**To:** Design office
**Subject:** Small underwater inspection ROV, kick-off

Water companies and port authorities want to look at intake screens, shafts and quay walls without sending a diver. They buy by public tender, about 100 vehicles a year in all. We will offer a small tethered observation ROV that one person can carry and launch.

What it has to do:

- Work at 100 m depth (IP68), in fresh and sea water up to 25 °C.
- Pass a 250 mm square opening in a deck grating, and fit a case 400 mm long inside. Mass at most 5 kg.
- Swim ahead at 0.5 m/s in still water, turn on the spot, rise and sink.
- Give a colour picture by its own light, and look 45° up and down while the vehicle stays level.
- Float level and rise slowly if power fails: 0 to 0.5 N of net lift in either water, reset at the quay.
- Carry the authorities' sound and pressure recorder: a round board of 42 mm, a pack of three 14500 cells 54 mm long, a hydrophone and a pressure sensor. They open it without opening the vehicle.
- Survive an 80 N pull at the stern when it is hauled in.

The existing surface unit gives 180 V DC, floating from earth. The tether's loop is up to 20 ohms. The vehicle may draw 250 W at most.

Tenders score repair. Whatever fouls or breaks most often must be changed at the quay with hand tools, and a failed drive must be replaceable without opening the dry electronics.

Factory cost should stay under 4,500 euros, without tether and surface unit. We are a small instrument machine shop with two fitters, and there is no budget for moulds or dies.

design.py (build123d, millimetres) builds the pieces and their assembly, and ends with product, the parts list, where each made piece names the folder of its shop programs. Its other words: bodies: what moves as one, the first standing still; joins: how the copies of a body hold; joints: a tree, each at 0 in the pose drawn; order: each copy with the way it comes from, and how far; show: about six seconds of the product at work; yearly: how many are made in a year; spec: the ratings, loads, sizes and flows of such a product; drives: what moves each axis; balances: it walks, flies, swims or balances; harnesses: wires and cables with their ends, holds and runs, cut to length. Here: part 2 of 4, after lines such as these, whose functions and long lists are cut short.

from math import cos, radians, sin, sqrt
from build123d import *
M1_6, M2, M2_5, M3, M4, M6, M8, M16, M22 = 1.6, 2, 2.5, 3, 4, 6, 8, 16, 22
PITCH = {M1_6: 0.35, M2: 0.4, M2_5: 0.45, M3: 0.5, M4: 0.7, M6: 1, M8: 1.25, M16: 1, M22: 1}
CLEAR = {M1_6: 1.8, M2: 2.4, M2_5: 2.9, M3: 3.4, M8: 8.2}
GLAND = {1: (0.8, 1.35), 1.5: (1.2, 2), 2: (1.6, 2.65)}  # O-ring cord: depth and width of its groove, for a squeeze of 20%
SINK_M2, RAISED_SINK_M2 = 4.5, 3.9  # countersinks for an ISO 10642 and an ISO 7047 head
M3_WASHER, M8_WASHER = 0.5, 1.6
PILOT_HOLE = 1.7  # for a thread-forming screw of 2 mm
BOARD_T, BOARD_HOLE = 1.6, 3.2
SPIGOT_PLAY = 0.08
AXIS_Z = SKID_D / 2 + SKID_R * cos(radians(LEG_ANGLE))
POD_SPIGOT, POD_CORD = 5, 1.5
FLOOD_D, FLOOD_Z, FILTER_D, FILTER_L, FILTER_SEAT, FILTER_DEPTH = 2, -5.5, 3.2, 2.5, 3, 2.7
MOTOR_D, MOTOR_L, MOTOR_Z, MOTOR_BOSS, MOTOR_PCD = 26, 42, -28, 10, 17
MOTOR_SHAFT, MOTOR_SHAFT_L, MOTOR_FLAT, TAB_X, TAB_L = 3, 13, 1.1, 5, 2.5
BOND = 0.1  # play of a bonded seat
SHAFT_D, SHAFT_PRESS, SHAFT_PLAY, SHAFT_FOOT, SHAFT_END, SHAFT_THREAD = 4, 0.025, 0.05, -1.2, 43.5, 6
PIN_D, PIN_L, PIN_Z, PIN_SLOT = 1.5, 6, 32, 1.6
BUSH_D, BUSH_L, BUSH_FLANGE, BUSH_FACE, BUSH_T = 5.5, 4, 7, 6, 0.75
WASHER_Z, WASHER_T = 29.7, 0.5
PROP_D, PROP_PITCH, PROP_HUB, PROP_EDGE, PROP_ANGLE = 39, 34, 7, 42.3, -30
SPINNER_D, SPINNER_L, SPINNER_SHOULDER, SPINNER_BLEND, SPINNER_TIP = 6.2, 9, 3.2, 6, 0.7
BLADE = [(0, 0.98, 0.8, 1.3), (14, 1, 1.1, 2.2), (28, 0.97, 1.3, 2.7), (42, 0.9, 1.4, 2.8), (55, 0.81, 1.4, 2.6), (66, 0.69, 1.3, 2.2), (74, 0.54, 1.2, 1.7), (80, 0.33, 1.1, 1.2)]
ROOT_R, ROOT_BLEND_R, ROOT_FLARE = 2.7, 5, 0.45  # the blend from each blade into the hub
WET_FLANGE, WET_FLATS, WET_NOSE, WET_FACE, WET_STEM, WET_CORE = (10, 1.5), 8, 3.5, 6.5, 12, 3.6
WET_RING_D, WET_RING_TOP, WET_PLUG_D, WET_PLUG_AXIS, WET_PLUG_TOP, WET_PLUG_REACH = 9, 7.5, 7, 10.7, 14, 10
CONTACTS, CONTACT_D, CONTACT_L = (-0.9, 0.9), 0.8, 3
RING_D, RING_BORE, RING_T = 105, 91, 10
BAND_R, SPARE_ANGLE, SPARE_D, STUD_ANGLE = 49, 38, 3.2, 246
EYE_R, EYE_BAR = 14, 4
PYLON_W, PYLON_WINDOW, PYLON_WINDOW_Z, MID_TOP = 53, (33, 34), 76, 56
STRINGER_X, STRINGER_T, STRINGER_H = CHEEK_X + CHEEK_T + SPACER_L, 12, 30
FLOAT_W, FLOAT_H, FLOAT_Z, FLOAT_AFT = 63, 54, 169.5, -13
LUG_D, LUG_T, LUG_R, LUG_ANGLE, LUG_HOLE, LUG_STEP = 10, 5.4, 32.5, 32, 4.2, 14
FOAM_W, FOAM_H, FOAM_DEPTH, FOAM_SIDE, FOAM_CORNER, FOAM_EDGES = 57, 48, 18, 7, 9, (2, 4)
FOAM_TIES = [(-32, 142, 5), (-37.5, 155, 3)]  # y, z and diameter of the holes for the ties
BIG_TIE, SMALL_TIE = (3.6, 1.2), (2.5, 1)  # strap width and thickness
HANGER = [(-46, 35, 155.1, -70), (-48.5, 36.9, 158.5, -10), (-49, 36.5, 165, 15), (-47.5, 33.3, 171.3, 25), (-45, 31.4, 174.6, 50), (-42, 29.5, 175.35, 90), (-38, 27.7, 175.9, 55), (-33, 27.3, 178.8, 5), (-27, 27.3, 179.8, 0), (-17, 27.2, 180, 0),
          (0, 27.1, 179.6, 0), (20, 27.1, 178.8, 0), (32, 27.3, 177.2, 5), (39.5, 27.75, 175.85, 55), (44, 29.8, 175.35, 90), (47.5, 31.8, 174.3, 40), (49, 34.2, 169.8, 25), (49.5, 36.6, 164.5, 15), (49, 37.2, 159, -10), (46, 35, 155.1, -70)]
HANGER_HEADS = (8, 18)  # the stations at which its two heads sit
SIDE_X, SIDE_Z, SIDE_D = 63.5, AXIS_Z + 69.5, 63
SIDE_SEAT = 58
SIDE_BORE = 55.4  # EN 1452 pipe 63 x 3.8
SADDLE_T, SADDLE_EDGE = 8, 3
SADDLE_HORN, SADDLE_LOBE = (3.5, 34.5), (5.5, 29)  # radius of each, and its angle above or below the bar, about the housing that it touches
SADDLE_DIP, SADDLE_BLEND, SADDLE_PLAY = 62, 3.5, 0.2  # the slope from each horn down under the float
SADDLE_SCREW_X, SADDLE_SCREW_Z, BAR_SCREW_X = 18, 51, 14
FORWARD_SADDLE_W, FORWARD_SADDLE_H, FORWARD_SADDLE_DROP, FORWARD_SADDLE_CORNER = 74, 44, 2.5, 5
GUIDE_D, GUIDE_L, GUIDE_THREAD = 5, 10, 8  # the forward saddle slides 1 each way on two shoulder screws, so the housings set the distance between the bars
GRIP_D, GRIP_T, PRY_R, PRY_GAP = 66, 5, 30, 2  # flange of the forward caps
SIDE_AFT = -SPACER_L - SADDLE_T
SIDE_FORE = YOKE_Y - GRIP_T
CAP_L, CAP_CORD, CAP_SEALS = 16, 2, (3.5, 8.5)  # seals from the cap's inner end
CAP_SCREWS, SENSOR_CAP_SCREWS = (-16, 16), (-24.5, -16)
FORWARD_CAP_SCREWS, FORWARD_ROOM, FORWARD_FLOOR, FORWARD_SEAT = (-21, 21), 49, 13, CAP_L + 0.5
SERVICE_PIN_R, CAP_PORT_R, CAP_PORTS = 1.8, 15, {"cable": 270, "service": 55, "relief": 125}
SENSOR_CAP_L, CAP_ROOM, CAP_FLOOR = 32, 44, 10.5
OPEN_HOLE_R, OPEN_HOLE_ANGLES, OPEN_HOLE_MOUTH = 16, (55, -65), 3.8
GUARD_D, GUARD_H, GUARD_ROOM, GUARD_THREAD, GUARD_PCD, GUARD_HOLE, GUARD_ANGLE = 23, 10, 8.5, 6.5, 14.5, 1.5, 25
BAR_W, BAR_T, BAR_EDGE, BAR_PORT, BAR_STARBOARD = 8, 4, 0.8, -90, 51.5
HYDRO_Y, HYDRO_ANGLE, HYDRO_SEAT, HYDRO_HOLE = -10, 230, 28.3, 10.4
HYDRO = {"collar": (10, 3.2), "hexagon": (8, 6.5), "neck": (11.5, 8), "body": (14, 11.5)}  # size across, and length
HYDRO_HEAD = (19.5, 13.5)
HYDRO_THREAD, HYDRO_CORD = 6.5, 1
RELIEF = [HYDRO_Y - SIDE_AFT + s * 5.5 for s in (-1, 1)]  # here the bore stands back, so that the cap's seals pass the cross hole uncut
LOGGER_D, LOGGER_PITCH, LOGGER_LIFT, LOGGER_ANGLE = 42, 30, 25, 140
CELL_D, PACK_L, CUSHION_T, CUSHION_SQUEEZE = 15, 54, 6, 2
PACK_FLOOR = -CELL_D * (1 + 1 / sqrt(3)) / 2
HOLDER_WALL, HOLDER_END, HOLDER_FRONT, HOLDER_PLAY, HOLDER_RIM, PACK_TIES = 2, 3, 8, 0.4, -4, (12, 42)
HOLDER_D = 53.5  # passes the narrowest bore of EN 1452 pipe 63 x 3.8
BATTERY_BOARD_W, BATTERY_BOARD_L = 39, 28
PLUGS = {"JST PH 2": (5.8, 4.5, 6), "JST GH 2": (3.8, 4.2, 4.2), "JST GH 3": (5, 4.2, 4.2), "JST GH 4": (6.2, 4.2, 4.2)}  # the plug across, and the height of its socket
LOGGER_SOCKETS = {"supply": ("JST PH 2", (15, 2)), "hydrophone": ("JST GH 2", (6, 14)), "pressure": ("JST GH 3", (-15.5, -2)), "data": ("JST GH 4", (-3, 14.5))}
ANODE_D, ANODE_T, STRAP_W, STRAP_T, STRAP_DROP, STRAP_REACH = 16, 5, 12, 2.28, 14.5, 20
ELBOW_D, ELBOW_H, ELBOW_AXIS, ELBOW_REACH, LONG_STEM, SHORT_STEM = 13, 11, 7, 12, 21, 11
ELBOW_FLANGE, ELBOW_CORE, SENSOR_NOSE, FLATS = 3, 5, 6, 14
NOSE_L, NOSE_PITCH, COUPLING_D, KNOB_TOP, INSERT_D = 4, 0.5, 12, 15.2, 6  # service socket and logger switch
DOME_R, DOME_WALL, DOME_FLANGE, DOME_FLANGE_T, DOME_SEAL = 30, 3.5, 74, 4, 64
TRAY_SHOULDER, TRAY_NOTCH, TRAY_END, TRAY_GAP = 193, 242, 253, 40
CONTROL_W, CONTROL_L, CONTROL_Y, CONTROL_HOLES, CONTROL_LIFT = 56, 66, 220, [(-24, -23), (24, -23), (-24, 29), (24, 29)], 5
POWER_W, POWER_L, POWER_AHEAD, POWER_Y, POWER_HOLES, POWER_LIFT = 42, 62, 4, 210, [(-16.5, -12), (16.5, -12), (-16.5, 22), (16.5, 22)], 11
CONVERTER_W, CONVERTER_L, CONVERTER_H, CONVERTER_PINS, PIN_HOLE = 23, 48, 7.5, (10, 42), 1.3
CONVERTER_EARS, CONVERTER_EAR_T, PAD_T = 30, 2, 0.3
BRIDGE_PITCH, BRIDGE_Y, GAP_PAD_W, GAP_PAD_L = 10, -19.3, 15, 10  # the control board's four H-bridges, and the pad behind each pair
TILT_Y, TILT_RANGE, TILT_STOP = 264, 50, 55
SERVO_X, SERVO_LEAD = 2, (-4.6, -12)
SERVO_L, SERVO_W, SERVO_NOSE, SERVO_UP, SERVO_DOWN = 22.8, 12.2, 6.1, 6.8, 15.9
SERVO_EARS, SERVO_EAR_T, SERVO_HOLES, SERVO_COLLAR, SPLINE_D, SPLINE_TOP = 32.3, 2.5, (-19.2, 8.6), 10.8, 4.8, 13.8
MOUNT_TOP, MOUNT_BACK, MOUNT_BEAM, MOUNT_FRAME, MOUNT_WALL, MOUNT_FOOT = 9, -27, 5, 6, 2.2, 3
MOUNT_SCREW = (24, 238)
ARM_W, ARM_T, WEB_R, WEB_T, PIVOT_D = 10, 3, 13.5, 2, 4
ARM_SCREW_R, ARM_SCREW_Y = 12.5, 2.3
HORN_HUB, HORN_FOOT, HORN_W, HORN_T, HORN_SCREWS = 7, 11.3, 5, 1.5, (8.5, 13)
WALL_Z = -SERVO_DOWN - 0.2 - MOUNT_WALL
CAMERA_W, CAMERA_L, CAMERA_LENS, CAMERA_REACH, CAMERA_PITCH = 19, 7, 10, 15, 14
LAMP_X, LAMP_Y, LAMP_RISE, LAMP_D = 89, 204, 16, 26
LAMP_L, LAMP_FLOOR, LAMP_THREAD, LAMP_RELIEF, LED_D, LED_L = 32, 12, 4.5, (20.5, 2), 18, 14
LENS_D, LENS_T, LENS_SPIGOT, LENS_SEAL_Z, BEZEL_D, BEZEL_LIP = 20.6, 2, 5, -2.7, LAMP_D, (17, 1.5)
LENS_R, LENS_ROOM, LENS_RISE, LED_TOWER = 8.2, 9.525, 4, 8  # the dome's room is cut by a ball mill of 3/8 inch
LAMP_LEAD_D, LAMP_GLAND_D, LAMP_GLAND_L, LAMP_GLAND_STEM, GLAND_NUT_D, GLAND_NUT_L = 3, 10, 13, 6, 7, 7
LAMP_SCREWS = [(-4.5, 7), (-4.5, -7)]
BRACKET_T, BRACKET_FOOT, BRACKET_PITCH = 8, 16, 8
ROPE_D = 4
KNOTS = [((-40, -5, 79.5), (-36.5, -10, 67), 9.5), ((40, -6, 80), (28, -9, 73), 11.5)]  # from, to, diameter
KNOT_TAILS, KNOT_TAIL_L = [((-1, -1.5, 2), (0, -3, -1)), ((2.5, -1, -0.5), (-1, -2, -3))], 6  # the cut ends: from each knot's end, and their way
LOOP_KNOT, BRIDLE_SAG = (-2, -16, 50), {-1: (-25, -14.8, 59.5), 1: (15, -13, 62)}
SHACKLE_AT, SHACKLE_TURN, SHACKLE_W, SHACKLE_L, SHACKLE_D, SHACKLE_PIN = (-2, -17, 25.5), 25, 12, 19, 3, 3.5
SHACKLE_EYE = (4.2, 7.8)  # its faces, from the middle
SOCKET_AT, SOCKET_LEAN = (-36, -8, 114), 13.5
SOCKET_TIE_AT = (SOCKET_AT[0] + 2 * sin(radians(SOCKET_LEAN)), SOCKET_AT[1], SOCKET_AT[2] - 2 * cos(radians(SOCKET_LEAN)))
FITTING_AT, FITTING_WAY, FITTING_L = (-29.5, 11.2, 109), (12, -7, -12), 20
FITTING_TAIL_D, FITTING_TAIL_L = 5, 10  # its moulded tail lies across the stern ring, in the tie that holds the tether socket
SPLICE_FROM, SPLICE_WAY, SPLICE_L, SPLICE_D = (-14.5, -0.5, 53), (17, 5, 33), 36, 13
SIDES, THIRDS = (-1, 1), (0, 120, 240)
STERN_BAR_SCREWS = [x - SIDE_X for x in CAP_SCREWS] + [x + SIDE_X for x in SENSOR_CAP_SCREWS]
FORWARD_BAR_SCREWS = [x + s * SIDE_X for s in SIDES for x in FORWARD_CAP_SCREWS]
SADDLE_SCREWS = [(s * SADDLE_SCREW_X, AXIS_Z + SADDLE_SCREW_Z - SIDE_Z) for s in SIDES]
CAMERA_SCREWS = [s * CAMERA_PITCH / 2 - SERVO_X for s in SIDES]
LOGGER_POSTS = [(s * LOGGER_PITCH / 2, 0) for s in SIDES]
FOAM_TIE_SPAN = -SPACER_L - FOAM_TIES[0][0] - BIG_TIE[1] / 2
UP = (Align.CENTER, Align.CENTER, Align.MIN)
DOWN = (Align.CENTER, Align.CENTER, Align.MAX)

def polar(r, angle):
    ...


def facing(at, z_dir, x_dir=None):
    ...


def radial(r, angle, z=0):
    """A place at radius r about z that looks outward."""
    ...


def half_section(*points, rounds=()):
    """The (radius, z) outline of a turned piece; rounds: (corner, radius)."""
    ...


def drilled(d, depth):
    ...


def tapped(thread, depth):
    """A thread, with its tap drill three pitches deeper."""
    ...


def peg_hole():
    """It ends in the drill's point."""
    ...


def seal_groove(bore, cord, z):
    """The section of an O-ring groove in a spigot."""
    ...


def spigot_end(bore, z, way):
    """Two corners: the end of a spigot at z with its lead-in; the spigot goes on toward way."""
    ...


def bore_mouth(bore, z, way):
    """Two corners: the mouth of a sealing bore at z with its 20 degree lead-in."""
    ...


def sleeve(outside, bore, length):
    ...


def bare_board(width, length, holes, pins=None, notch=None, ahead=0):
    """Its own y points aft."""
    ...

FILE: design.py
def make_servo_mount():
    """In the servo's axes: x forward, y up, z along the tilt axis."""
    low, beam = -SERVO_W / 2, MOUNT_BACK + MOUNT_BEAM
    with BuildPart() as mount:
        with Locations((MOUNT_BACK, 0, -SERVO_X)):
            Box(MOUNT_BEAM, MOUNT_TOP, TRAY_GAP, align=(Align.MIN, Align.MIN, Align.CENTER))
        feet = [facing((MOUNT_SCREW[1] - TILT_Y, MOUNT_FOOT, s * MOUNT_SCREW[0] - SERVO_X), (0, 1, 0), (1, 0, 0)) for s in SIDES]
        with Locations(*feet):
            Box(8, 8, MOUNT_FOOT, align=DOWN)
            drilled(CLEAR[M3], MOUNT_FOOT)
        with BuildSketch(Plane.XY.offset(-MOUNT_FRAME)) as frame:  # under the servo's ears
            Polygon((beam, 0.5), (beam + 0.4, 0.5), (beam + 0.4, low), (11, low), (11, -low), (8, MOUNT_TOP), (beam, MOUNT_TOP), align=None)
            with Locations((SERVO_NOSE - SERVO_L / 2, 0)):
                Rectangle(SERVO_L + 0.5, SERVO_W + 0.5, mode=Mode.SUBTRACT)
            with Locations(*[(x, 0) for x in SERVO_HOLES]):
                Circle(PILOT_HOLE / 2, mode=Mode.SUBTRACT)
        extrude(amount=MOUNT_FRAME)
        with BuildSketch(Plane.XY.offset(WALL_Z)):  # the wall that carries the pivot
            Polygon((beam, 0.5), (beam + 2, 0.5), (beam + 2, low), (PIVOT_D / 2 + 1, low), (PIVOT_D / 2 + 1, MOUNT_TOP), (beam, MOUNT_TOP), align=None)
        extrude(amount=MOUNT_WALL)
        with Locations((beam, MOUNT_TOP, WALL_Z)):  # a roof ties wall and frame
            Box(PIVOT_D / 2 + 1 - beam, MOUNT_WALL, -MOUNT_FRAME - WALL_Z, align=(Align.MIN, Align.MAX, Align.MIN))
        with BuildSketch(Plane.XY.offset(WALL_Z)):  # hard stops for the cradle's arm
            Polygon((-ARM_W, low), (0, low), (0, MOUNT_TOP), (-ARM_W, MOUNT_TOP), align=None)
            Circle(ARM_W / 2 + 0.5, mode=Mode.SUBTRACT)
            for s in SIDES:
                Rectangle(2 * ARM_W, ARM_W, rotation=s * TILT_STOP, align=(Align.MIN, Align.CENTER), mode=Mode.SUBTRACT)
        extrude(amount=-ARM_T)
        with Locations((0, 0, WALL_Z)):
            Cylinder(PIVOT_D / 2 - 0.15, ARM_T + 0.3, align=DOWN)
    return mount.part


def make_camera_cradle():
    """The web that carries the camera, with the arm that is centred on the servo horn's hub and screwed to the horn."""
    hub, idle = HORN_FOOT, WALL_Z - 0.4
    with BuildPart() as cradle:
        with BuildSketch(Plane.XY.offset(hub)):
            Circle(ARM_W / 2)
            Rectangle(WEB_R + WEB_T, ARM_W, align=(Align.MIN, Align.CENTER))
        extrude(amount=SPLINE_TOP - hub)
        with Locations((WEB_R, 0, hub)):  # boss for the horn's screws
            Box(WEB_R - SERVO_NOSE - 0.2, ARM_W, hub - SERVO_UP - 0.5, align=(Align.MAX, Align.CENTER, Align.MAX))
        with Locations((WEB_R, 0, idle)):
            Box(WEB_T, ARM_W, hub - idle, align=(Align.MIN, Align.CENTER, Align.MIN))
        with Locations((ARM_SCREW_R, 0, idle)):
            Box(2 * (WEB_R + WEB_T - ARM_SCREW_R), ARM_W, 7, align=UP)
        with Locations(*[facing((ARM_SCREW_R, s * ARM_SCREW_Y, idle), (0, 0, -1)) for s in SIDES]):
            drilled(PILOT_HOLE, 6)
        with Locations(*[(r, 0, SPLINE_TOP) for r in HORN_SCREWS]):
            drilled(PILOT_HOLE, SPLINE_TOP - SERVO_UP)
        Hole(HORN_HUB / 2 + 0.15)
        with Locations(*[facing((WEB_R + WEB_T, 0, z), (1, 0, 0)) for z in CAMERA_SCREWS]):
            drilled(CLEAR[M2], WEB_T)
    return cradle.part


def make_cradle_arm():
    with BuildPart() as arm:
        with BuildSketch(Plane.XY.offset(WALL_Z - 0.4)):
            Circle(ARM_W / 2)
            Rectangle(WEB_R + WEB_T, ARM_W, align=(Align.MIN, Align.CENTER))
            Circle(PIVOT_D / 2, mode=Mode.SUBTRACT)
            with Locations(*[(ARM_SCREW_R, s * ARM_SCREW_Y) for s in SIDES]):
                Circle(CLEAR[M2] / 2, mode=Mode.SUBTRACT)
        extrude(amount=-ARM_T)
    return arm.part


# ---------------------------------------------------------------- lamps
def make_lamp_body():
    neck, thread = LAMP_L - LAMP_THREAD - LAMP_RELIEF[1], LAMP_L - LAMP_THREAD
    front = [(LAMP_D / 2, neck), (LAMP_RELIEF[0] / 2, neck), (LAMP_RELIEF[0] / 2, thread), (M22 / 2, thread), (M22 / 2, LAMP_L - 0.6), (M22 / 2 - 0.6, LAMP_L)]  # M22 x 1
    with BuildPart() as body:
        revolve(half_section((0, 0), (LAMP_D / 2, 0), *front, *bore_mouth(LED_D, LAMP_L, -1), (LED_D / 2, LAMP_FLOOR), (0, LAMP_FLOOR)))
        chamfer(body.edges().filter_by(GeomType.CIRCLE).sort_by(Axis.Z)[0], 0.5)
        Hole(M6 / 2)
        with Locations(*[facing((x, y, 0), (0, 0, -1)) for x, y in LAMP_SCREWS]):
            tapped(M2_5, 5)
    return body.part


def make_lamp_lens():
    """A plug with one seal below z = 0, above it the flange that the bezel holds, and a hollow dome about the LED, so that its beam stays as wide in water as in air."""
    with BuildPart() as lens:
        revolve(half_section((0, -LENS_SPIGOT), *spigot_end(LED_D, -LENS_SPIGOT, 1), ((LED_D - SPIGOT_PLAY) / 2, 0), (LENS_D / 2, 0), (LENS_D / 2, LENS_T),
                             (LENS_R, LENS_T), (LENS_R, LENS_RISE), (0, LENS_RISE)))
        revolve(seal_groove(LED_D, POD_CORD, LENS_SEAL_Z), mode=Mode.SUBTRACT)
        with Locations((0, 0, LENS_RISE)):
            Sphere(LENS_R, arc_size1=0, align=UP)
            Sphere(LENS_ROOM / 2, arc_size1=0, align=UP, mode=Mode.SUBTRACT)
            drilled(LENS_ROOM, LENS_RISE + LENS_SPIGOT)
    return lens.part


def make_lamp_bezel():
    with BuildPart() as bezel:
        with Locations((0, 0, -LAMP_THREAD)):
            Cylinder(BEZEL_D / 2, LAMP_THREAD + LENS_T + BEZEL_LIP[1], align=UP)
        chamfer(bezel.edges().sort_by(Axis.Z)[-1], 0.6)
        with Locations(facing((0, 0, -LAMP_THREAD), (0, 0, -1))):
            drilled(M22, LAMP_THREAD)
            drilled(M22 - PITCH[M22], LAMP_THREAD + LENS_T)
        Hole(BEZEL_LIP[0] / 2)
    return bezel.part


def make_lamp_bracket():
    """About the lamp's axis; its foot lies toward -x."""
    foot, low = STRINGER_X + STRINGER_T - LAMP_X, -LAMP_RISE - BRACKET_FOOT / 2
    with BuildPart() as bracket:
        with BuildSketch() as outline:
            Polygon((foot, low), (foot + 13, low), (-1, -10), (-1, 10.5), (-8, 10.5), (foot, low + BRACKET_FOOT), align=None)
            fillet([v for v in outline.vertices() if v.X > foot + 1], 3)
            Circle(LAMP_GLAND_D / 2 + 0.3, mode=Mode.SUBTRACT)  # an open notch
            with Locations(*LAMP_SCREWS):
                Circle(CLEAR[M2_5] / 2, mode=Mode.SUBTRACT)
        extrude(amount=BRACKET_T / 2, both=True)
        with Locations(*[facing((foot, s * BRACKET_PITCH / 2 - LAMP_RISE, 0), (-1, 0, 0)) for s in SIDES]):
            tapped(M3, 9)
    return bracket.part


# ---------------------------------------------------------------- side housings
def side_tube(aft_seat):
    """From its aft end along z; the stern cap stops on the floor of its seat, the forward cap on its flange."""
    length, seat, bore = SIDE_FORE - SIDE_AFT, SIDE_SEAT / 2, SIDE_BORE / 2
    return half_section((SIDE_D / 2, 0), (SIDE_D / 2, length), *bore_mouth(SIDE_SEAT, length, -1), (seat, length - FORWARD_SEAT), (bore, length - FORWARD_SEAT), (bore, aft_seat), (seat, aft_seat), *bore_mouth(SIDE_SEAT, 0, 1))


def make_port_tube():
    with BuildPart() as tube:
        revolve(side_tube(CAP_L))
    return tube.part


def make_starboard_tube():
    with BuildPart() as tube:
        revolve(side_tube(SENSOR_CAP_L))
        with Locations(radial(SIDE_D / 2, 180 - HYDRO_ANGLE, HYDRO_Y - SIDE_AFT)):
            drilled(HYDRO_HOLE, SIDE_D / 4)
        revolve(half_section(*bore_mouth(SIDE_SEAT, RELIEF[1], 1), *bore_mouth(SIDE_SEAT, RELIEF[0], -1)), mode=Mode.SUBTRACT)
    return tube.part


def side_cap_features(length, screws):
    """A hollow plug below z = 0 with two seals, and the blind threads for the bar."""
    revolve(half_section((0, -length), *spigot_end(SIDE_SEAT, -length, 1), *spigot_end(SIDE_SEAT, 0, -1), (0, 0)))
    for z in CAP_SEALS:
        revolve(seal_groove(SIDE_SEAT, CAP_CORD, z - length), mode=Mode.SUBTRACT)
    with Locations(*[(x, 0) for x in screws]):
        tapped(M3, 7)
    with Locations((0, 0, -CAP_FLOOR)):
        drilled(CAP_ROOM, length)


def make_port_cap():
    with BuildPart() as cap:
        side_cap_features(CAP_L, CAP_SCREWS)
    return cap.part


def make_forward_cap():
    """With its relief valve open it is drawn by the flange, or levered at two notches."""
    length, spigot = GRIP_T + CAP_L, (SIDE_SEAT - SPIGOT_PLAY) / 2
    with BuildPart() as cap:
        revolve(half_section((0, -length), *spigot_end(SIDE_SEAT, -length, 1), (spigot, -GRIP_T), (GRIP_D / 2, -GRIP_T), (GRIP_D / 2, 0), (0, 0), rounds=[((GRIP_D / 2, 0), 1)]))
        for z in CAP_SEALS:
            revolve(seal_groove(SIDE_SEAT, CAP_CORD, z - length), mode=Mode.SUBTRACT)
        with Locations((0, 0, -GRIP_T)), PolarLocations(PRY_R, 2, 90):
            Box(GRIP_T, GRIP_D, PRY_GAP, align=(Align.MIN, Align.CENTER, Align.MIN), mode=Mode.SUBTRACT)
        with Locations(*[(x, 0) for x in FORWARD_CAP_SCREWS]):
            tapped(M3, 7)
        with Locations((0, 0, -FORWARD_FLOOR)):
            drilled(FORWARD_ROOM, length)
        with Locations(*[polar(CAP_PORT_R, angle) for angle in CAP_PORTS.values()]):
            Hole(CLEAR[M8] / 2)
        with Locations(*[facing((x, y, -FORWARD_FLOOR), (0, 0, -1)) for x, y in LOGGER_POSTS]):  # the logger comes out with this cap
            tapped(M3, 7)
    return cap.part


def make_sensor_cap():
    with BuildPart() as cap:
        side_cap_features(SENSOR_CAP_L, SENSOR_CAP_SCREWS)
        with Locations(*[polar(OPEN_HOLE_R, a) for a in OPEN_HOLE_ANGLES]):
            tapped(M3, 7)
            Cone(0, OPEN_HOLE_MOUTH / 2, OPEN_HOLE_MOUTH / 2, align=DOWN, mode=Mode.SUBTRACT)
        Hole(CLEAR[M8] / 2)
        with Locations(radial(SIDE_SEAT / 2, HYDRO_ANGLE, SIDE_AFT - HYDRO_Y)):
            CounterBoreHole(M6 / 2, HYDRO_HOLE / 2, SIDE_SEAT / 2 - HYDRO_SEAT, SIDE_SEAT / 4)
    return cap.part


def make_sensor_guard():
    with BuildPart() as guard:
        Cylinder(GUARD_D / 2, GUARD_H, align=UP)
        chamfer(guard.edges().sort_by(Axis.Z)[-1], 0.6)
        with Locations(facing((0, 0, 0), (0, 0, -1))):  # M16 x 1, on the sensor's nose
            drilled(M16, GUARD_THREAD)
            drilled(M16 - PITCH[M16], GUARD_ROOM)
        with Locations((0, 0, GUARD_H)), PolarLocations(GUARD_PCD / 2, 6, GUARD_ANGLE):
            drilled(GUARD_HOLE, GUARD_H - GUARD_ROOM + 1)
    return guard.part


def mounting_bar(start, end, screws, saddle_hole):
    with BuildPart() as bar:
        with Locations((start, 0, 0)):
            Box(end - start, BAR_W, BAR_T, align=(Align.MIN, Align.CENTER, Align.MIN))
        chamfer(bar.edges().filter_by(Axis.X).group_by(Axis.Z)[-1], BAR_EDGE)
        with Locations(*[(x, 0) for x in screws]):
            Hole(CLEAR[M3] / 2)
        with GridLocations(2 * BAR_SCREW_X, 0, 2, 1):
            Hole(saddle_hole / 2)
    return bar.part


def make_stern_bar():
    return mounting_bar(BAR_PORT, BAR_STARBOARD, STERN_BAR_SCREWS, M3)


def make_forward_bar():
    return mounting_bar(BAR_PORT, -BAR_PORT, FORWARD_BAR_SCREWS, CLEAR[M3])


def make_saddle():
    """About the line between the housings' axes. Each side follows its housing from a round horn down to a round lobe; the float's lip passes between the horns."""
    axis, seat = Vector(SIDE_X, 0), SIDE_D / 2 + SADDLE_PLAY
    (horn_r, up), (lobe_r, down) = SADDLE_HORN, SADDLE_LOBE
    lobe = axis + Vector(polar(seat + lobe_r, 180 + down))
    with BuildPart() as saddle:
        with BuildSketch():
            with BuildLine():
                foot = Line((0, lobe.Y - lobe_r), lobe - Vector(0, lobe_r))
                cheek = JernArc(foot @ 1, foot % 1, lobe_r, 90 + down)
                waist = JernArc(cheek @ 1, cheek % 1, seat, -down - up)
                horn = JernArc(waist @ 1, waist % 1, horn_r, 90 + up + SADDLE_DIP)
                dip = JernArc(horn @ 1, horn % 1, SADDLE_BLEND, -SADDLE_DIP)
                Line(dip @ 1, (0, (dip @ 1).Y))
                mirror(about=Plane.YZ)
            make_face()
            with GridLocations(2 * BAR_SCREW_X, 0, 2, 1):
                Circle(CLEAR[M3] / 2, mode=Mode.SUBTRACT)
        extrude(amount=SADDLE_T)
        fillet(saddle.faces().sort_by(Axis.Z)[-1].outer_wire().edges(), SADDLE_EDGE)
        with Locations(*[(s * (FOAM_W + BIG_TIE[1]) / 2, FOAM_TIES[0][1] - SIDE_Z) for s in SIDES]):
            Hole(LUG_HOLE / 2)
        with Locations(*[facing((x, y, 0), (0, 0, -1)) for x, y in SADDLE_SCREWS]):
            peg_hole()
            drilled(CLEAR[M3], SADDLE_T)
    return saddle.part


def make_forward_saddle():
    with BuildPart() as saddle:
        with BuildSketch():
            with Locations((0, -FORWARD_SADDLE_DROP)):
                RectangleRounded(FORWARD_SADDLE_W, FORWARD_SADDLE_H, FORWARD_SADDLE_CORNER)
            with GridLocations(2 * SIDE_X, 0, 2, 1):
                Circle(GRIP_D / 2 + 0.2, mode=Mode.SUBTRACT)
            with GridLocations(2 * BAR_SCREW_X, 0, 2, 1):
                Circle(M3 / 2, mode=Mode.SUBTRACT)
            with Locations(*SADDLE_SCREWS):
                Circle(GUIDE_D / 2 + 0.15, mode=Mode.SUBTRACT)
        extrude(amount=SADDLE_T)
    return saddle.part


# ---------------------------------------------------------------- bought parts
def hex_socket(z, across_flats, depth):
    with BuildSketch(Plane.XY.offset(z)) as socket:
        RegularPolygon(across_flats / 2, 6, major_radius=False)
    extrude(socket.sketch, -depth, mode=Mode.SUBTRACT)


def make_pan_screw(d, length):
    """ISO 7045."""
    head, height = {M1_6: (3.2, 1.3), M2: (4, 1.6), M2_5: (5, 2.1), M3: (5.6, 2.4)}[d]
    with BuildPart() as screw:
        revolve(half_section((0, -length), (d / 2, -length), (d / 2, 0), (head / 2, 0), (head / 2, height), (0, height), rounds=[((head / 2, height), 0.6 * height)]))
        with Locations((0, 0, height)):
            for turn in (0, 90):
                Box(0.5 * head, 0.12 * head, 0.6 * height, rotation=(0, 0, turn), align=DOWN, mode=Mode.SUBTRACT)
    return screw.part


def make_button_screw():
    """ISO 7380 M3 x 10."""
    with BuildPart() as screw:
        with BuildSketch(Plane.XZ):
            with BuildLine():
                Polyline((1.25, 1.65), (0, 1.65), (0, -10), (1.5, -10), (1.5, 0), (2.85, 0), (2.85, 0.25))
                RadiusArc((2.85, 0.25), (1.25, 1.65), -3.2)
            make_face()
        revolve()
        hex_socket(1.65, 2, 1.1)
    return screw.part


def make_countersunk_screw(length):
    """ISO 10642 M2."""
    with BuildPart() as screw:
        revolve(half_section((0, -length), (M2 / 2, -length), (M2 / 2, -1.24), (2.24, 0), (0, 0)))
        hex_socket(0, 1.3, 0.8)
    return screw.part


def make_raised_screw(length):
    """ISO 7047 M2."""
    head, rise = 3.8, 0.5
    with BuildPart() as screw:
        with BuildSketch(Plane.XZ):
            with BuildLine():
                Polyline((0, rise), (0, -length), (M2 / 2, -length), (M2 / 2, (M2 - RAISED_SINK_M2) / 2), (head / 2, (head - RAISED_SINK_M2) / 2), (head / 2, 0))
                TangentArc((0, rise), (head / 2, 0), tangent=(1, 0))
            make_face()
        revolve()
        with Locations((0, 0, rise)):
            for turn in (0, 90):
                Box(0.5 * head, 0.12 * head, 1.1, rotation=(0, 0, turn), align=DOWN, mode=Mode.SUBTRACT)
    return screw.part


def make_leg_screw():
    """ISO 4762 M3 x 45."""
    with BuildPart() as screw:
        Cylinder(2.75, 3, align=UP)
        Cylinder(M3 / 2, 45, align=DOWN)
        hex_socket(3, 2.5, 1.6)
    return screw.part


def make_guide_screw():
    """A shoulder screw, about the foot of its shoulder."""
    with BuildPart() as screw:
        revolve(half_section((0, -GUIDE_THREAD), (M4 / 2, -GUIDE_THREAD), (M4 / 2, 0), (GUIDE_D / 2, 0), (GUIDE_D / 2, GUIDE_L), (4.5, GUIDE_L), (4.5, GUIDE_L + 4), (0, GUIDE_L + 4)))
        hex_socket(GUIDE_L + 4, 2.5, 2.2)
    return screw.part


def make_set_screw():
    """ISO 4026 M3 x 4."""
    with BuildPart() as screw:
        Cylinder(M3 / 2, 4, align=DOWN)
        chamfer(screw.edges().sort_by(Axis.Z)[0], 0.35)
        hex_socket(0, 1.5, 1.5)
    return screw.part


def make_thin_nut():
    """ISO 4035 M8."""
    with BuildPart() as nut:
        with BuildSketch():
            RegularPolygon(6.5, 6, major_radius=False)
            Circle(M8 / 2, mode=Mode.SUBTRACT)
        extrude(amount=4)
    return nut.part

def make_standoff():
    with BuildPart() as standoff:
        with BuildSketch():
            RegularPolygon(2.75, 6, major_radius=False)
        extrude(amount=LOGGER_LIFT)
        Cylinder(M3 / 2, 6, align=DOWN)
        with Locations((0, 0, LOGGER_LIFT)):
            drilled(M3, 7)
    return standoff.part


def make_o_ring(bore, cord):
    with BuildPart() as ring:
        Torus((bore + cord) / 2, cord / 2)
    return ring.part


def make_propeller():
    """Left-handed, with straight trailing edges; each blade is lofted through radial sections that follow the pitch and thicken toward the hub.
    A model boat's moulded propeller for a 4 mm shaft: the slot in its foot takes the drive pin, and it comes off through the duct."""
    hub, foot = PROP_HUB / 2, WASHER_Z + WASHER_T
    with BuildPart() as propeller:
        revolve(half_section((0, foot), (hub, foot), (SPINNER_D / 2, SHAFT_END), (0, SHAFT_END)))
        for start in (0, 180):
            for angle, share, thin, thick in BLADE:
                tip = share * PROP_D / 2
                with BuildSketch(Plane((0, 0, PROP_EDGE - PROP_PITCH * angle / 360), (*polar(1, start + angle), 0), (*polar(1, start + angle - 90), 0))):
                    with BuildLine():
                        for s in SIDES:
                            flank = Line((tip - thin / 2, s * thin / 2), (ROOT_BLEND_R, s * thick / 2))
                            TangentArc(flank @ 1, (ROOT_R, s * (thick / 2 + ROOT_FLARE)), tangent=flank % 1)
                        Line(*[(ROOT_R, s * (thick / 2 + ROOT_FLARE)) for s in SIDES])
                        ThreePointArc((tip - thin / 2, -thin / 2), (tip, 0), (tip - thin / 2, thin / 2))
                    make_face()
            loft()
        Hole(SHAFT_D / 2)
        with BuildSketch(Plane.XZ):
            with Locations((0, foot)):
                SlotOverall(2 * (PIN_Z - foot) + PIN_D, PIN_SLOT, rotation=90)
        extrude(amount=PROP_HUB, both=True, mode=Mode.SUBTRACT)
    return propeller.part


def make_right_hand_propeller():
    """The vertical propellers turn against each other, so that their torques cancel."""
    left_hand = make_propeller()
    with BuildPart() as propeller:
        mirror(left_hand, Plane.XZ)
    return propeller.part


def make_bush():
    with BuildPart() as bush:
        Cylinder(BUSH_FLANGE / 2, BUSH_T, align=UP)
        Cylinder(BUSH_D / 2, BUSH_L - BUSH_T, align=DOWN)
        chamfer(bush.edges().sort_by(Axis.Z)[0], 0.3)
        chamfer(bush.edges().sort_by(Axis.Z)[-1], (BUSH_FLANGE - BUSH_FACE) / 2)
        Hole(SHAFT_D / 2)
    return bush.part


def make_ring_magnet(bore, outside, length):
    return sleeve(outside, bore, length)


def make_flood_filter():
    with BuildPart() as plug:
        Cylinder(FILTER_D / 2, FILTER_L, align=UP)
    return plug.part


def make_thrust_washer():
    """ISO 7092 M4."""
    return sleeve(8, 4.3, WASHER_T)


def make_washer():
    """ISO 7089 M3."""
    return sleeve(7, 3.2, M3_WASHER)


def make_stem_washer():
    """ISO 7089 M8."""
    return sleeve(16, 8.4, M8_WASHER)


def make_anode():
    return sleeve(ANODE_D, CLEAR[M3], ANODE_T)


def make_drive_pin():
    return sleeve(PIN_D, 0.9, PIN_L)


def make_board_spacer(length):
    return sleeve(6, BOARD_HOLE, length)


def make_motor():
    with BuildPart() as motor:
        Cylinder(MOTOR_D / 2, MOTOR_L, align=DOWN)
        chamfer(motor.edges().filter_by(GeomType.CIRCLE), 0.5)
        Cylinder(MOTOR_BOSS / 2 - 0.02, 1.5, align=UP)
        with Locations((0, 0, 1.5)):
            drilled(MOTOR_SHAFT + 0.04, 22)
        with GridLocations(MOTOR_PCD, 0, 2, 1):
            drilled(M2, 4.5)
        with Locations(*[(s * TAB_X, 0, -MOTOR_L) for s in SIDES]):
            Box(0.5, 2, TAB_L, align=DOWN)
    return motor.part


def make_motor_shaft():
    with BuildPart() as shaft:
        with Locations((0, 0, MOTOR_SHAFT_L)):
            Cylinder(MOTOR_SHAFT / 2 - 0.01, MOTOR_SHAFT_L + 20, align=DOWN)
        with Locations((0, MOTOR_FLAT, MOTOR_SHAFT_L)):
            Box(MOTOR_SHAFT, 1, 8, align=(Align.CENTER, Align.MIN, Align.MAX), mode=Mode.SUBTRACT)
    return shaft.part


def sealed_stem(length, d=M8, cord=POD_CORD):
    """A threaded stem below z = 0, and the groove for its face seal above."""
    depth, width = GLAND[cord]
    Cylinder(d / 2, length, align=DOWN)
    revolve(half_section((d / 2, 0), (d / 2 + width, 0), (d / 2 + width, depth), (d / 2, depth)), mode=Mode.SUBTRACT)


def hexagon(across_flats, z, height):
    with BuildSketch(Plane.XY.offset(z)) as outline:
        RegularPolygon(across_flats / 2, 6, major_radius=False)
    extrude(outline.sketch, height)


def make_penetrator(stem):
    with BuildPart() as gland:
        hexagon(FLATS, 0, ELBOW_FLANGE)
        sealed_stem(stem)
        Hole(ELBOW_CORE / 2)
    return gland.part


def make_wet_socket(stem):
    with BuildPart() as socket:
        hexagon(FLATS, 0, ELBOW_FLANGE)
        Cylinder(M8 / 2, ELBOW_FLANGE + NOSE_L, align=UP)
        sealed_stem(stem)
        with Locations((0, 0, ELBOW_FLANGE + NOSE_L)):
            CounterBoreHole(ELBOW_CORE / 2, INSERT_D / 2, NOSE_L)
    return socket.part


def make_bulkhead_switch():
    """Its knob, screwed down, presses a button inside through a sealed plunger: no contact is wet."""
    with BuildPart() as switch:
        hexagon(FLATS, 0, ELBOW_FLANGE)
        Cylinder(M8 / 2, ELBOW_FLANGE + NOSE_L, align=UP)
        sealed_stem(LONG_STEM)
    return switch.part


def make_socket_insert(stem):
    return stepped((ELBOW_CORE / 2, -stem), (ELBOW_CORE / 2, ELBOW_FLANGE), (INSERT_D / 2, ELBOW_FLANGE), (INSERT_D / 2, ELBOW_FLANGE + NOSE_L))


def make_coupling(top, depth=NOSE_L):
    """A fluted cap or knob."""
    with BuildPart() as nut:
        with Locations((0, 0, ELBOW_FLANGE)):
            Cylinder(COUPLING_D / 2, top - ELBOW_FLANGE, align=UP)
            Cylinder(M8 / 2, depth, align=UP, mode=Mode.SUBTRACT)
            with PolarLocations(COUPLING_D / 2, 12):
                Box(0.8, 1, top - ELBOW_FLANGE, align=UP, mode=Mode.SUBTRACT)
    return nut.part


def make_pod_socket():
    with BuildPart() as socket:
        Cylinder(WET_FLANGE[0] / 2, WET_FLANGE[1], align=UP)
        hexagon(WET_FLATS, 0, WET_NOSE)
        Cylinder(M6 / 2, WET_FACE, align=UP)
        sealed_stem(WET_STEM, M6, HYDRO_CORD)
        Hole(WET_CORE / 2)
    return socket.part


def make_pod_socket_insert():
    with BuildPart() as insert:
        with Locations((0, 0, WET_FACE)):
            Cylinder(WET_CORE / 2, WET_FACE + WET_STEM, align=DOWN)
        with Locations(*[(x, 0, WET_FACE) for x in CONTACTS]):
            Cylinder(CONTACT_D / 2, CONTACT_L, align=UP)
    return insert.part


def make_pod_plug_ring():
    with BuildPart() as ring:
        with Locations((0, 0, WET_NOSE)):
            Cylinder(WET_RING_D / 2, WET_RING_TOP - WET_NOSE, align=UP)
            Cylinder(M6 / 2, WET_FACE - WET_NOSE, align=UP, mode=Mode.SUBTRACT)
            with PolarLocations(WET_RING_D / 2, 12):
                Box(0.6, 0.8, WET_RING_TOP - WET_NOSE, align=UP, mode=Mode.SUBTRACT)
        Hole(WET_CORE / 2)
    return ring.part


def make_pod_plug():
    """Keyed, and moulded on its cable, which leaves toward +x."""
    neck, r = WET_CORE / 2, WET_PLUG_D / 2
    with BuildPart() as plug:
        revolve(half_section((0, WET_FACE), (neck, WET_FACE), (neck, WET_RING_TOP), (r, WET_RING_TOP), (r, WET_PLUG_TOP), (0, WET_PLUG_TOP), rounds=[((r, WET_PLUG_TOP), 0.4)]))
        with Locations(radial(0, 0, WET_PLUG_AXIS)):
            Cone(2.8, 2.5, WET_PLUG_REACH, align=UP)
        with Locations(*[facing((x, 0, WET_FACE), (0, 0, -1)) for x in CONTACTS]):
            drilled(CONTACT_D, CONTACT_L + 0.5)
    return plug.part


def make_vent_valve():
    """An elbow whose outlet, toward +x, takes the hose of a vacuum pump and is shut by a screw plug."""
    with BuildPart() as valve:
        hexagon(FLATS, 0, ELBOW_FLANGE)
        Cylinder(5.5, ELBOW_H, align=UP)
        with Locations(radial(0, 0, ELBOW_AXIS)):
            Cylinder(3, ELBOW_REACH, align=UP)
        with Locations(radial(ELBOW_REACH, 0, ELBOW_AXIS)):
            Cylinder(4, 4)
        sealed_stem(LONG_STEM)
    return valve.part


def make_relief_valve():
    with BuildPart() as valve:
        hexagon(FLATS, 0, ELBOW_FLANGE)
        Cylinder(5.5, ELBOW_H, align=UP)
        chamfer(valve.edges().sort_by(Axis.Z)[-1], 0.6)
        with Locations(*[radial(5.5, a, ELBOW_AXIS) for a in THIRDS]):
            drilled(2, 2)
        sealed_stem(LONG_STEM)
    return valve.part


def make_lamp_gland():
    with BuildPart() as gland:
        Cylinder(LAMP_GLAND_D / 2, 1.5, align=UP)
        Cylinder(GLAND_NUT_D / 2, LAMP_GLAND_L - GLAND_NUT_L, align=UP)
        hexagon(8, 1.5, 3)
        sealed_stem(LAMP_GLAND_STEM, M6, HYDRO_CORD)
        Hole(LAMP_LEAD_D / 2)
    return gland.part


def make_lamp_gland_nut():
    """It squeezes the gland's rubber bush on the cable; its thread and the bush aren't drawn."""
    with BuildPart() as nut:
        with Locations((0, 0, LAMP_GLAND_L)):
            Cylinder(GLAND_NUT_D / 2, GLAND_NUT_L, align=DOWN)
            fillet(nut.edges().sort_by(Axis.Z)[-1], 1.2)
            with PolarLocations(GLAND_NUT_D / 2, 2):  # spanner flats
                Box(1, GLAND_NUT_D, 4, align=DOWN, mode=Mode.SUBTRACT)
        Hole(LAMP_LEAD_D / 2)
    return nut.part


def make_penetrator_potting(stem):
    """The moulded elbow that seals and insulates the cores in the stem; its cable leaves toward +x."""
    with BuildPart() as elbow:
        revolve(half_section((0, -stem), (ELBOW_CORE / 2, -stem), (ELBOW_CORE / 2, ELBOW_FLANGE), (ELBOW_D / 2, ELBOW_FLANGE), (ELBOW_D / 2, ELBOW_H), (0, ELBOW_H)))
        fillet(elbow.edges().sort_by(Axis.Z)[-1], 0.6)
        with Locations(radial(0, 0, ELBOW_AXIS)):
            Cone(3.3, 2.7, ELBOW_REACH, align=UP)
    return elbow.part


def make_pressure_sensor(stem):
    with BuildPart() as sensor:
        Cylinder(M16 / 2, SENSOR_NOSE, align=UP)
        Box(FLATS, 2 * M16, SENSOR_NOSE, align=UP, mode=Mode.INTERSECT)
        with Locations((0, 0, SENSOR_NOSE)):
            drilled(9, 1)
        sealed_stem(stem)
    return sensor.part


def make_dome():
    depth, width = GLAND[POD_CORD]
    with BuildPart() as dome:
        Sphere(DOME_R + DOME_WALL, arc_size1=0, align=UP)
        Cylinder(DOME_FLANGE / 2, DOME_FLANGE_T, align=UP)
        Sphere(DOME_R, mode=Mode.SUBTRACT)
        revolve(half_section((DOME_SEAL / 2, 0), (DOME_SEAL / 2 + width, 0), (DOME_SEAL / 2 + width, depth), (DOME_SEAL / 2, depth)), mode=Mode.SUBTRACT)
    return dome.part


def make_converter():
    """A moulded case on a metal baseplate. Its plain pins are soldered once it and the board are screwed down, so they bear no load."""
    with BuildPart() as converter:
        Box(CONVERTER_W, CONVERTER_L, CONVERTER_H, align=UP)
        fillet(converter.edges().filter_by(Axis.Z), 1.5)
        with BuildSketch():
            SlotCenterToCenter(CONVERTER_EARS, 8)
            with GridLocations(CONVERTER_EARS, 0, 2, 1):
                Circle(CLEAR[M3] / 2, mode=Mode.SUBTRACT)
        extrude(amount=CONVERTER_EAR_T)
        with GridLocations(*CONVERTER_PINS, 2, 2):
            Cylinder(0.5, POWER_LIFT + BOARD_T + 1, align=UP)
    return converter.part


def make_thermal_pad():
    with BuildPart() as pad:
        with BuildSketch():
            Rectangle(CONVERTER_W, CONVERTER_L)
            SlotCenterToCenter(CONVERTER_EARS, 8)
            with GridLocations(CONVERTER_EARS, 0, 2, 1):
                Circle(CLEAR[M3] / 2, mode=Mode.SUBTRACT)
        extrude(amount=PAD_T)
    return pad.part


def make_gap_pad():  # drawn as squeezed
    """It lies between the tray and the back of the control board, on the thermal vias of two H-bridges."""
    with BuildPart() as pad:
        Box(GAP_PAD_W, GAP_PAD_L, CONTROL_LIFT, align=UP)
    return pad.part


def make_servo_case():
    middle = SERVO_NOSE - SERVO_L / 2
    with BuildPart() as case:
        with Locations((middle, 0, -SERVO_DOWN)):
            Box(SERVO_L, SERVO_W, SERVO_UP + SERVO_DOWN, align=UP)
        with BuildSketch():
            with Locations((middle, 0)):
                RectangleRounded(SERVO_EARS, SERVO_W, 1)
            with Locations(*[(x, 0) for x in SERVO_HOLES]):
                Circle(1.1, mode=Mode.SUBTRACT)
        extrude(amount=SERVO_EAR_T)
        Cylinder(5.8, SERVO_COLLAR, align=UP)
        with Locations((-6.6, 0)):
            Cylinder(2.8, SERVO_COLLAR, align=UP)
        with Locations((0, 0, SERVO_COLLAR)):
            drilled(SPLINE_D + 0.1, 3)
    return case.part


def make_servo_output():
    with BuildPart() as output:
        with Locations((0, 0, SPLINE_TOP)):
            Cylinder(SPLINE_D / 2, 6, align=DOWN)
            drilled(M2, 5)
    return output.part


def make_servo_horn():
    """The moulded horn that is sold with the servo; the teeth in its socket and on the spline aren't drawn."""
    with BuildPart() as horn:
        with BuildSketch(Plane.XY.offset(SPLINE_TOP)):
            SlotCenterPoint((HORN_SCREWS[-1] / 2, 0), (0, 0), HORN_W)
        extrude(amount=HORN_T)
        with Locations((0, 0, HORN_FOOT)):
            Cylinder(HORN_HUB / 2, SPLINE_TOP + HORN_T - HORN_FOOT, align=UP)
            Cylinder(SPLINE_D / 2, SPLINE_TOP - HORN_FOOT, align=UP, mode=Mode.SUBTRACT)
        with Locations(*[(r, 0) for r in (0, *HORN_SCREWS)]):
            Hole(1.05)
    return horn.part


def make_camera():
    with BuildPart() as camera:
        Box(CAMERA_W, CAMERA_W, CAMERA_L, align=UP)
        fillet(camera.edges().filter_by(Axis.Z), 2)
        Cylinder(CAMERA_LENS / 2, CAMERA_REACH, align=UP)
        with Locations((0, 0, CAMERA_REACH)):
            Cone(2, CAMERA_LENS / 2 - 1, 1, align=DOWN, mode=Mode.SUBTRACT)
        with Locations(*[facing((s * CAMERA_PITCH / 2, 0, 0), (0, 0, -1)) for s in SIDES]):
            drilled(M2, 5)
    return camera.part


def make_led_module():
    """A bare LED on a metal tower, ahead of the bezel, and a current regulator that dims it above 70 C; two solder terminals lie in its back."""
    emitter = LAMP_L - LAMP_FLOOR + LENS_RISE
    with BuildPart() as module:
        Cylinder(LED_D / 2 - BOND, LED_L, align=UP)
        Cylinder(LED_TOWER / 2, emitter, align=UP)
        with Locations((0, 0, emitter)):
            Sphere(2, arc_size1=0, align=UP)
    return module.part


def pack_outline(inset=0):
    """Three 14500 cells in their shrink sleeve."""
    with BuildSketch() as outline:
        RegularPolygon(CELL_D / sqrt(3), 3, rotation=90)
        offset(amount=CELL_D / 2 - inset)
    return outline.sketch


def plug_socket(kind):
    width, thickness, height = PLUGS[kind]
    Box(width + 1.4, thickness + 1.4, height, align=DOWN)
    Box(width + 0.2, thickness + 0.2, height - 1, align=DOWN, mode=Mode.SUBTRACT)


def logger_mouth(name):
    kind, (x, y) = LOGGER_SOCKETS[name]
    return Pos(x, y, BOARD_T + PLUGS[kind][2])


def make_battery():
    with BuildPart() as pack:
        extrude(pack_outline(), PACK_L)
    return pack.part


def trough_outline():
    """The outside of the trough that the pack lies in."""
    with BuildSketch() as outline:
        with Locations((0, HOLDER_RIM)):
            Rectangle(2 * (CELL_D + HOLDER_PLAY + HOLDER_WALL), HOLDER_RIM - PACK_FLOOR + HOLDER_WALL, align=(Align.CENTER, Align.MAX))
        fillet(outline.vertices().group_by(Axis.Y)[0], CELL_D / 2 + HOLDER_WALL)
    return outline.sketch


def make_battery_holder():
    """About the pack's aft end. Its front wall is screwed to the forward cap's pillars, its round aft wall meets the tube on a blow, and the pack lies between them."""
    floor = CUSHION_SQUEEZE - CUSHION_T
    trough = trough_outline()
    with BuildPart() as holder:
        with Locations((0, 0, floor)):
            Cylinder(HOLDER_D / 2, HOLDER_END, align=DOWN)
        chamfer(holder.edges().sort_by(Axis.Z)[0], HOLDER_END / 2)
        with BuildSketch(Plane.XY.offset(floor)):
            add(trough)
            with Locations((0, PACK_FLOOR)):
                RectangleRounded(2 * (CELL_D + HOLDER_PLAY), 2 * CELL_D, CELL_D / 2, align=(Align.CENTER, Align.MIN), mode=Mode.SUBTRACT)
        extrude(amount=PACK_L - floor)
        with BuildSketch(Plane.XY.offset(PACK_L)):
            with Locations((0, PACK_FLOOR - HOLDER_WALL)):
                RectangleRounded(LOGGER_PITCH + 11, 1.5 * CELL_D, 6, align=(Align.CENTER, Align.MIN))
            with Locations((0, CELL_D)):  # notch for the pack's lead
                SlotCenterToCenter(CELL_D, 8, rotation=90, mode=Mode.SUBTRACT)
        extrude(amount=HOLDER_FRONT)
        with Locations(*[(x, y, PACK_L + HOLDER_FRONT - HOLDER_END) for x, y in LOGGER_POSTS]):  # the heads lie sunk, and the driver passes the aft wall
            drilled(6.5, 2 * PACK_L)
            Hole(CLEAR[M3] / 2)
    return holder.part


def make_battery_tie():
    """Round the pack and its trough."""
    width, thickness = BIG_TIE
    held = pack_outline().edges() + trough_outline().edges()
    with BuildPart() as tie:
        with BuildSketch(mode=Mode.PRIVATE) as bundle:
            make_hull(held)
        with BuildSketch():
            offset(bundle.sketch, thickness, mode=Mode.ADD)
            add(bundle.sketch, mode=Mode.SUBTRACT)
        extrude(amount=width / 2, both=True)
        with Locations(radial(HOLDER_WALL - PACK_FLOOR + 2.7, 270)):
            tie_head(BIG_TIE)
    return tie.part


def make_battery_board():
    return bare_board(BATTERY_BOARD_W, BATTERY_BOARD_L, LOGGER_POSTS)


def make_battery_cushion():
    """A self-adhesive pad on the holder's aft wall: squeezed by a third, it keeps the pack against the front wall."""
    with BuildPart() as cushion:
        extrude(pack_outline(1), CUSHION_T)
    return cushion.part


def make_logger():
    with BuildPart() as logger:
        Cylinder(LOGGER_D / 2, BOARD_T, align=UP)
        with PolarLocations(LOGGER_PITCH / 2, 2, LOGGER_ANGLE):
            Hole(BOARD_HOLE / 2)
        with Locations((-3, -10, BOARD_T)):  # card holder
            Box(14, 14, 2, align=UP)
        with Locations((-1, 5, BOARD_T)):  # processor
            Box(7, 7, 1.5, align=UP)
        for name, (kind, _) in LOGGER_SOCKETS.items():
            with Locations(logger_mouth(name)):
                plug_socket(kind)
    return logger.part


def make_hydrophone_body():
    with BuildPart() as body:
        z = 0
        for name, (d, length) in HYDRO.items():
            with BuildSketch(Plane.XY.offset(z)):
                if name == "hexagon":
                    RegularPolygon(d / 2, 6, major_radius=False)
                else:
                    Circle(d / 2)
            extrude(amount=length)
            z += length
        sealed_stem(HYDRO_THREAD, M6, HYDRO_CORD)
    return body.part


def make_hydrophone_head():
    with BuildPart() as head:
        Cylinder(HYDRO_HEAD[0] / 2, HYDRO_HEAD[1], align=UP)
        fillet(head.edges().filter_by(GeomType.CIRCLE), 1)
    return head.part


def stepped(*corners):
    """A solid of revolution through (radius, z) corners."""
    with BuildPart() as body:
        revolve(half_section((0, corners[0][1]), *corners, (0, corners[-1][1])))
    return body.part


def make_socket_boot():
    return stepped((3.5, 0), (3.5, 4), (4.6, 7), (4.6, 11))


def make_tether_socket():
    with BuildPart() as socket:
        revolve(half_section((0, 11), (4.8, 11), (4.8, 20), (5.5, 20), (5.5, 34.5), (0, 34.5)))
        with Locations((0, 0, 20)), PolarLocations(5.5, 30):  # knurl
            Box(0.4, 0.4, 14.5, rotation=(0, 0, 45), align=UP, mode=Mode.SUBTRACT)
        for z in (24, 29):
            revolve(half_section((5.1, z), (6, z), (6, z + 1.5), (5.1, z + 1.5)), mode=Mode.SUBTRACT)
    return socket.part


def make_plug_nut():
    with BuildPart() as nut:
        with Locations((0, 0, 34.5)):
            Cylinder(6, 9, align=UP)
        with Locations((0, 0, 36.5)), PolarLocations(6, 24):
            Box(0.8, 0.7, 7, align=UP, mode=Mode.SUBTRACT)
    return nut.part


def make_blind_plug():
    return stepped((4.7, 43.5), (4.7, 46), (3.8, 46), (3.8, 47), (4.2, 47), (4.2, 53))


def make_plug_boot():
    return stepped((4.2, 53), (4, 60), (3.1, 71), (2.3, 72))


def make_accessory_socket():
    body = stepped((FITTING_TAIL_D / 2, -FITTING_TAIL_L), (FITTING_TAIL_D / 2, 0), (3.2, 4), (5.2, 4.5), (5.2, 8), (4.6, 8), (4.6, 9), (6, 9.5), (6, 13.5), (4.8, 14), (4.8, FITTING_L - 0.5), (4.3, FITTING_L))
    with BuildPart() as socket:
        add(body)
        for r, z, length in ((5.2, 4, 4), (6, 9, 5)):  # flutes on its two rings
            with Locations((0, 0, z)), PolarLocations(r, 18):
                Box(0.7, 0.7, length, align=UP, mode=Mode.SUBTRACT)
    return socket.part


def make_cable_splice():
    r, shoulder = SPLICE_D / 2, SPLICE_L - 7
    with BuildPart() as splice:
        revolve(half_section((0, 0), (3, 0), (r, 5), (r, shoulder), (3.8, shoulder), (3.3, SPLICE_L), (0, SPLICE_L), rounds=[((r, 5), 6), ((r, shoulder), 2.4)]))
    return splice.part


def tie_head(strap, tail=2):
    """The ratchet head of a cable tie, with the stub of its cut tail along z."""
    width, thickness = strap
    Box(width + 2.6, width + 2.6, width + 1.2)
    Box(thickness, width, (width + 1.2) / 2 + tail, align=UP)


def make_rail_tie():
    """About the middle of the float's round end: from its head over one lug, round the groove and down through the other lug."""
    width, thickness = BIG_TIE
    start, end, inner = 180 + LUG_ANGLE, 360 - LUG_ANGLE, PYLON_W / 2 + 1.5
    with BuildPart() as tie:
        with BuildSketch(Plane.XY.offset(LUG_T / 2)):
            with BuildLine():
                arc = ThreePointArc(polar(LUG_R, start), (0, -inner - width / 2), polar(LUG_R, end))
            SlotArc(arc, width + 0.3)
        extrude(amount=thickness)
        with Locations(Location((*polar(LUG_R, end), LUG_T / 2), end)):
            Box(thickness, width, LUG_T, align=DOWN)
        with Locations(Location((*polar(LUG_R + 2.3, start), LUG_T / 2 + (width + 1.2) / 2), start)):
            tie_head(BIG_TIE)
    return tie.part


def loop_tie(strap, length, breadth, corner, head, turn, tail=2):
    """A cable tie closed round a bundle of that length and breadth; head: where its head sits."""
    width, thickness = strap
    with BuildPart() as tie:
        with BuildSketch():
            RectangleRounded(length + 2 * thickness, breadth + 2 * thickness, corner + thickness)
            RectangleRounded(length, breadth, corner, mode=Mode.SUBTRACT)
        extrude(amount=width / 2, both=True)
        with Locations(facing((*head, 0), (*polar(1, turn), 0), (*polar(1, turn + 90), 0))):
            tie_head(strap, tail)
    return tie.part


def make_foam_tie():
    return loop_tie(BIG_TIE, FOAM_W, FOAM_TIE_SPAN, 0.3, (-FOAM_W / 2 - 2.7, -FOAM_TIE_SPAN / 2 - 0.6), 180, tail=5)


def make_socket_tie():
    """About the tether socket's boot: round it, the band of the stern ring, and the accessory socket's tail ahead of the ring."""
    width, thickness = SMALL_TIE
    r, near, far = 3.5, -SOCKET_AT[1], RING_T - SOCKET_AT[1]
    way, rise = Vector(FITTING_WAY).normalized(), SOCKET_TIE_AT[2] - FITTING_AT[2]
    tail = Vector(FITTING_AT) + way * (rise / way.Z) - Vector(SOCKET_TIE_AT)
    heading = Vector(1, 0).get_signed_angle(Vector(way.X, way.Y), Vector(0, 0, 1))
    reach = (FITTING_TAIL_D + width * sqrt(1 - way.Z**2)) / -way.Z
    with BuildPart() as tie:
        with BuildSketch(mode=Mode.PRIVATE) as bundle:
            with BuildLine():
                ThreePointArc(polar(r, 160), (0, -r), polar(r, 20))
                Polyline(polar(r, 20), (2.6, near - 2), (4.6, near), (4.6, far), (-6.8, far), (-6.8, near), (-2.6, near - 2), polar(r, 160))
            make_face()
            with BuildSketch(mode=Mode.PRIVATE) as ahead:
                Polygon((4.6, near), (4.6, far), (-6.8, far), (-6.8, near), align=None)
                with Locations((tail.X, tail.Y)):
                    SlotOverall(reach, FITTING_TAIL_D, rotation=heading)
            make_hull(ahead.edges())
        with BuildSketch():
            offset(bundle.sketch, thickness, mode=Mode.ADD)
            add(bundle.sketch, mode=Mode.SUBTRACT)
        extrude(amount=width / 2, both=True)
        with Locations(radial(r + 2.7, 310)):
            tie_head(SMALL_TIE)
    return tie.part


def make_coil_tie():
    return loop_tie(SMALL_TIE, 14.6, 13.6, 1, (-5, -8.6), 270, tail=0.5)


def make_hanger_tie():
    """Two black ties in one loop, about the middle of the float's stern: through the foam, over the lip, under the lower white tie and along the groove behind it."""
    width, thickness = SMALL_TIE
    y, z, _ = FOAM_TIES[1]
    points = [Vector(*polar(r, 270 + angle), height) for angle, r, height, _ in HANGER]
    normals = [Vector(*polar(cos(radians(up)), 270 + angle), sin(radians(up))) for angle, _, _, up in HANGER]
    with BuildPart() as tie:
        with BuildLine():
            path = Spline(*points)
        shares = [path.param_at_point(point) for point in points]
        for k in range(3 * len(points) - 2):
            n = min(k // 3, len(points) - 2)
            t = k / 3 - n
            along, normal = (1 - t) * shares[n] + t * shares[n + 1], normals[n] * (1 - t) + normals[n + 1] * t
            with BuildSketch(Plane(path @ along, normal.cross(path % along), path % along)):
                Rectangle(width, thickness)
        loft()
        with Locations((0, y - FLOAT_AFT, z)):
            Box(points[-1].X - points[0].X + width / 2, width, thickness)
        for n in HANGER_HEADS:
            way = path % shares[n]
            with Locations(facing(points[n] + normals[n] * 1.7, -way, normals[n].cross(way).cross(way))):
                Box(width + 1.5, width + 2, width + 1.5)
    return tie.part


def make_bridle():
    """One rope: a turn round each eye of the stern ring with a barrel knot, and a knotted bight for the shackle."""
    r, centre = ROPE_D / 2, Vector(LOOP_KNOT)
    crown, across = Vector(SHACKLE_AT), Vector(*polar(r + SHACKLE_D / 2, SHACKLE_TURN + 90), 0)
    runs, tight = [], r - 0.4
    for s, (start, end, _) in zip(SIDES, KNOTS):
        bar, gap = s * (BAND_R - EYE_R + EYE_BAR / 2), EYE_BAR / 2 + tight
        with BuildLine() as turn:
            FilletPolyline((bar - gap, -tight, AXIS_Z), (bar + gap, -tight, AXIS_Z), (bar + gap, RING_T + tight, AXIS_Z), (bar - gap, RING_T + tight, AXIS_Z), radius=r + 0.2, close=True)
        knot_end = centre + Vector(s * 3, 0, 0.5)
        with BuildLine() as leg:
            Spline(Vector(end) * 0.8 + Vector(start) * 0.2, BRIDLE_SAG[s], knot_end)
        runs += [turn.wire(), leg.wire()]
    with BuildLine() as bight:
        under = ThreePointArc(crown + across, crown - Vector(0, 0, across.length), crown - across)
        for s, end in zip(SIDES, (under @ 0, under @ 1)):
            TangentArc(end, centre + Vector(s * (r + 0.4), -s - 1, -2), tangent=(0, 0, 1))
    with BuildPart() as rope:
        for lift, lean, radius in ((2, 12, 6), (-1.5, -10, 5.6)):
            with Locations(Location(centre + Vector(0, 0, lift), (8, lean, 0))):
                Torus(radius, r + 0.2)
        with Locations(centre):
            Sphere(4.8)
        for start, end, d in KNOTS:
            way = Vector(end) - Vector(start)
            with Locations(facing(start, way)):
                Cylinder(d / 2 - r + 0.3, way.length, align=UP)
                with Locations(*[(0, 0, way.length * (k + 0.5) / 4) for k in range(4)]):
                    Torus(d / 2 - r, r)
        for (_, end, _), (aside, way) in zip(KNOTS, KNOT_TAILS):
            with Locations(facing(Vector(end) + Vector(aside), way)):
                Cylinder(r - 0.1, KNOT_TAIL_L, align=UP)
        for run in (*runs, bight.wire()):
            with BuildSketch(Plane(run @ 0, z_dir=run % 0)):
                Circle(r)
            sweep(path=run)
    return rope.part


def make_shackle_bow():
    """A dee shackle in the XZ plane, hanging from its crown."""
    half = SHACKLE_W / 2
    with BuildPart() as bow:
        with BuildLine(Plane.XZ) as path:
            Line((-half, -SHACKLE_L), (-half, -half))
            ThreePointArc((-half, -half), (0, 0), (half, -half))
            Line((half, -half), (half, -SHACKLE_L))
        with BuildSketch(Plane((-half, 0, -SHACKLE_L))):
            Circle(SHACKLE_D / 2)
        sweep(path=path.wire())
        with Locations(*[facing((s * half, 0, -SHACKLE_L), (1, 0, 0)) for s in SIDES]):
            eye = Cylinder(3.6, SHACKLE_EYE[1] - SHACKLE_EYE[0], mode=Mode.PRIVATE)
        add([solid.fillet(1.2, solid.edges().filter_by(GeomType.CIRCLE)) for solid in eye.solids()])
        with Locations(facing((SHACKLE_W, 0, -SHACKLE_L), (1, 0, 0))):
            drilled(SHACKLE_PIN, 2 * SHACKLE_W)
    return bow.part


def make_shackle_pin():
    collar = SHACKLE_EYE[1]
    with BuildPart() as pin:
        Cylinder(SHACKLE_PIN / 2, 2 * collar)
        with Locations((0, 0, collar)):
            Cylinder(2.6, 1.2, align=UP)
        with BuildSketch(Plane.YZ):  # thumb flat
            with Locations((0, collar + 4)):
                SlotOverall(7.5, 4.6, rotation=90)
            with Locations((0, collar + 5.4)):
                Circle(0.8, mode=Mode.SUBTRACT)
        extrude(amount=0.9, both=True)
    return pin.part
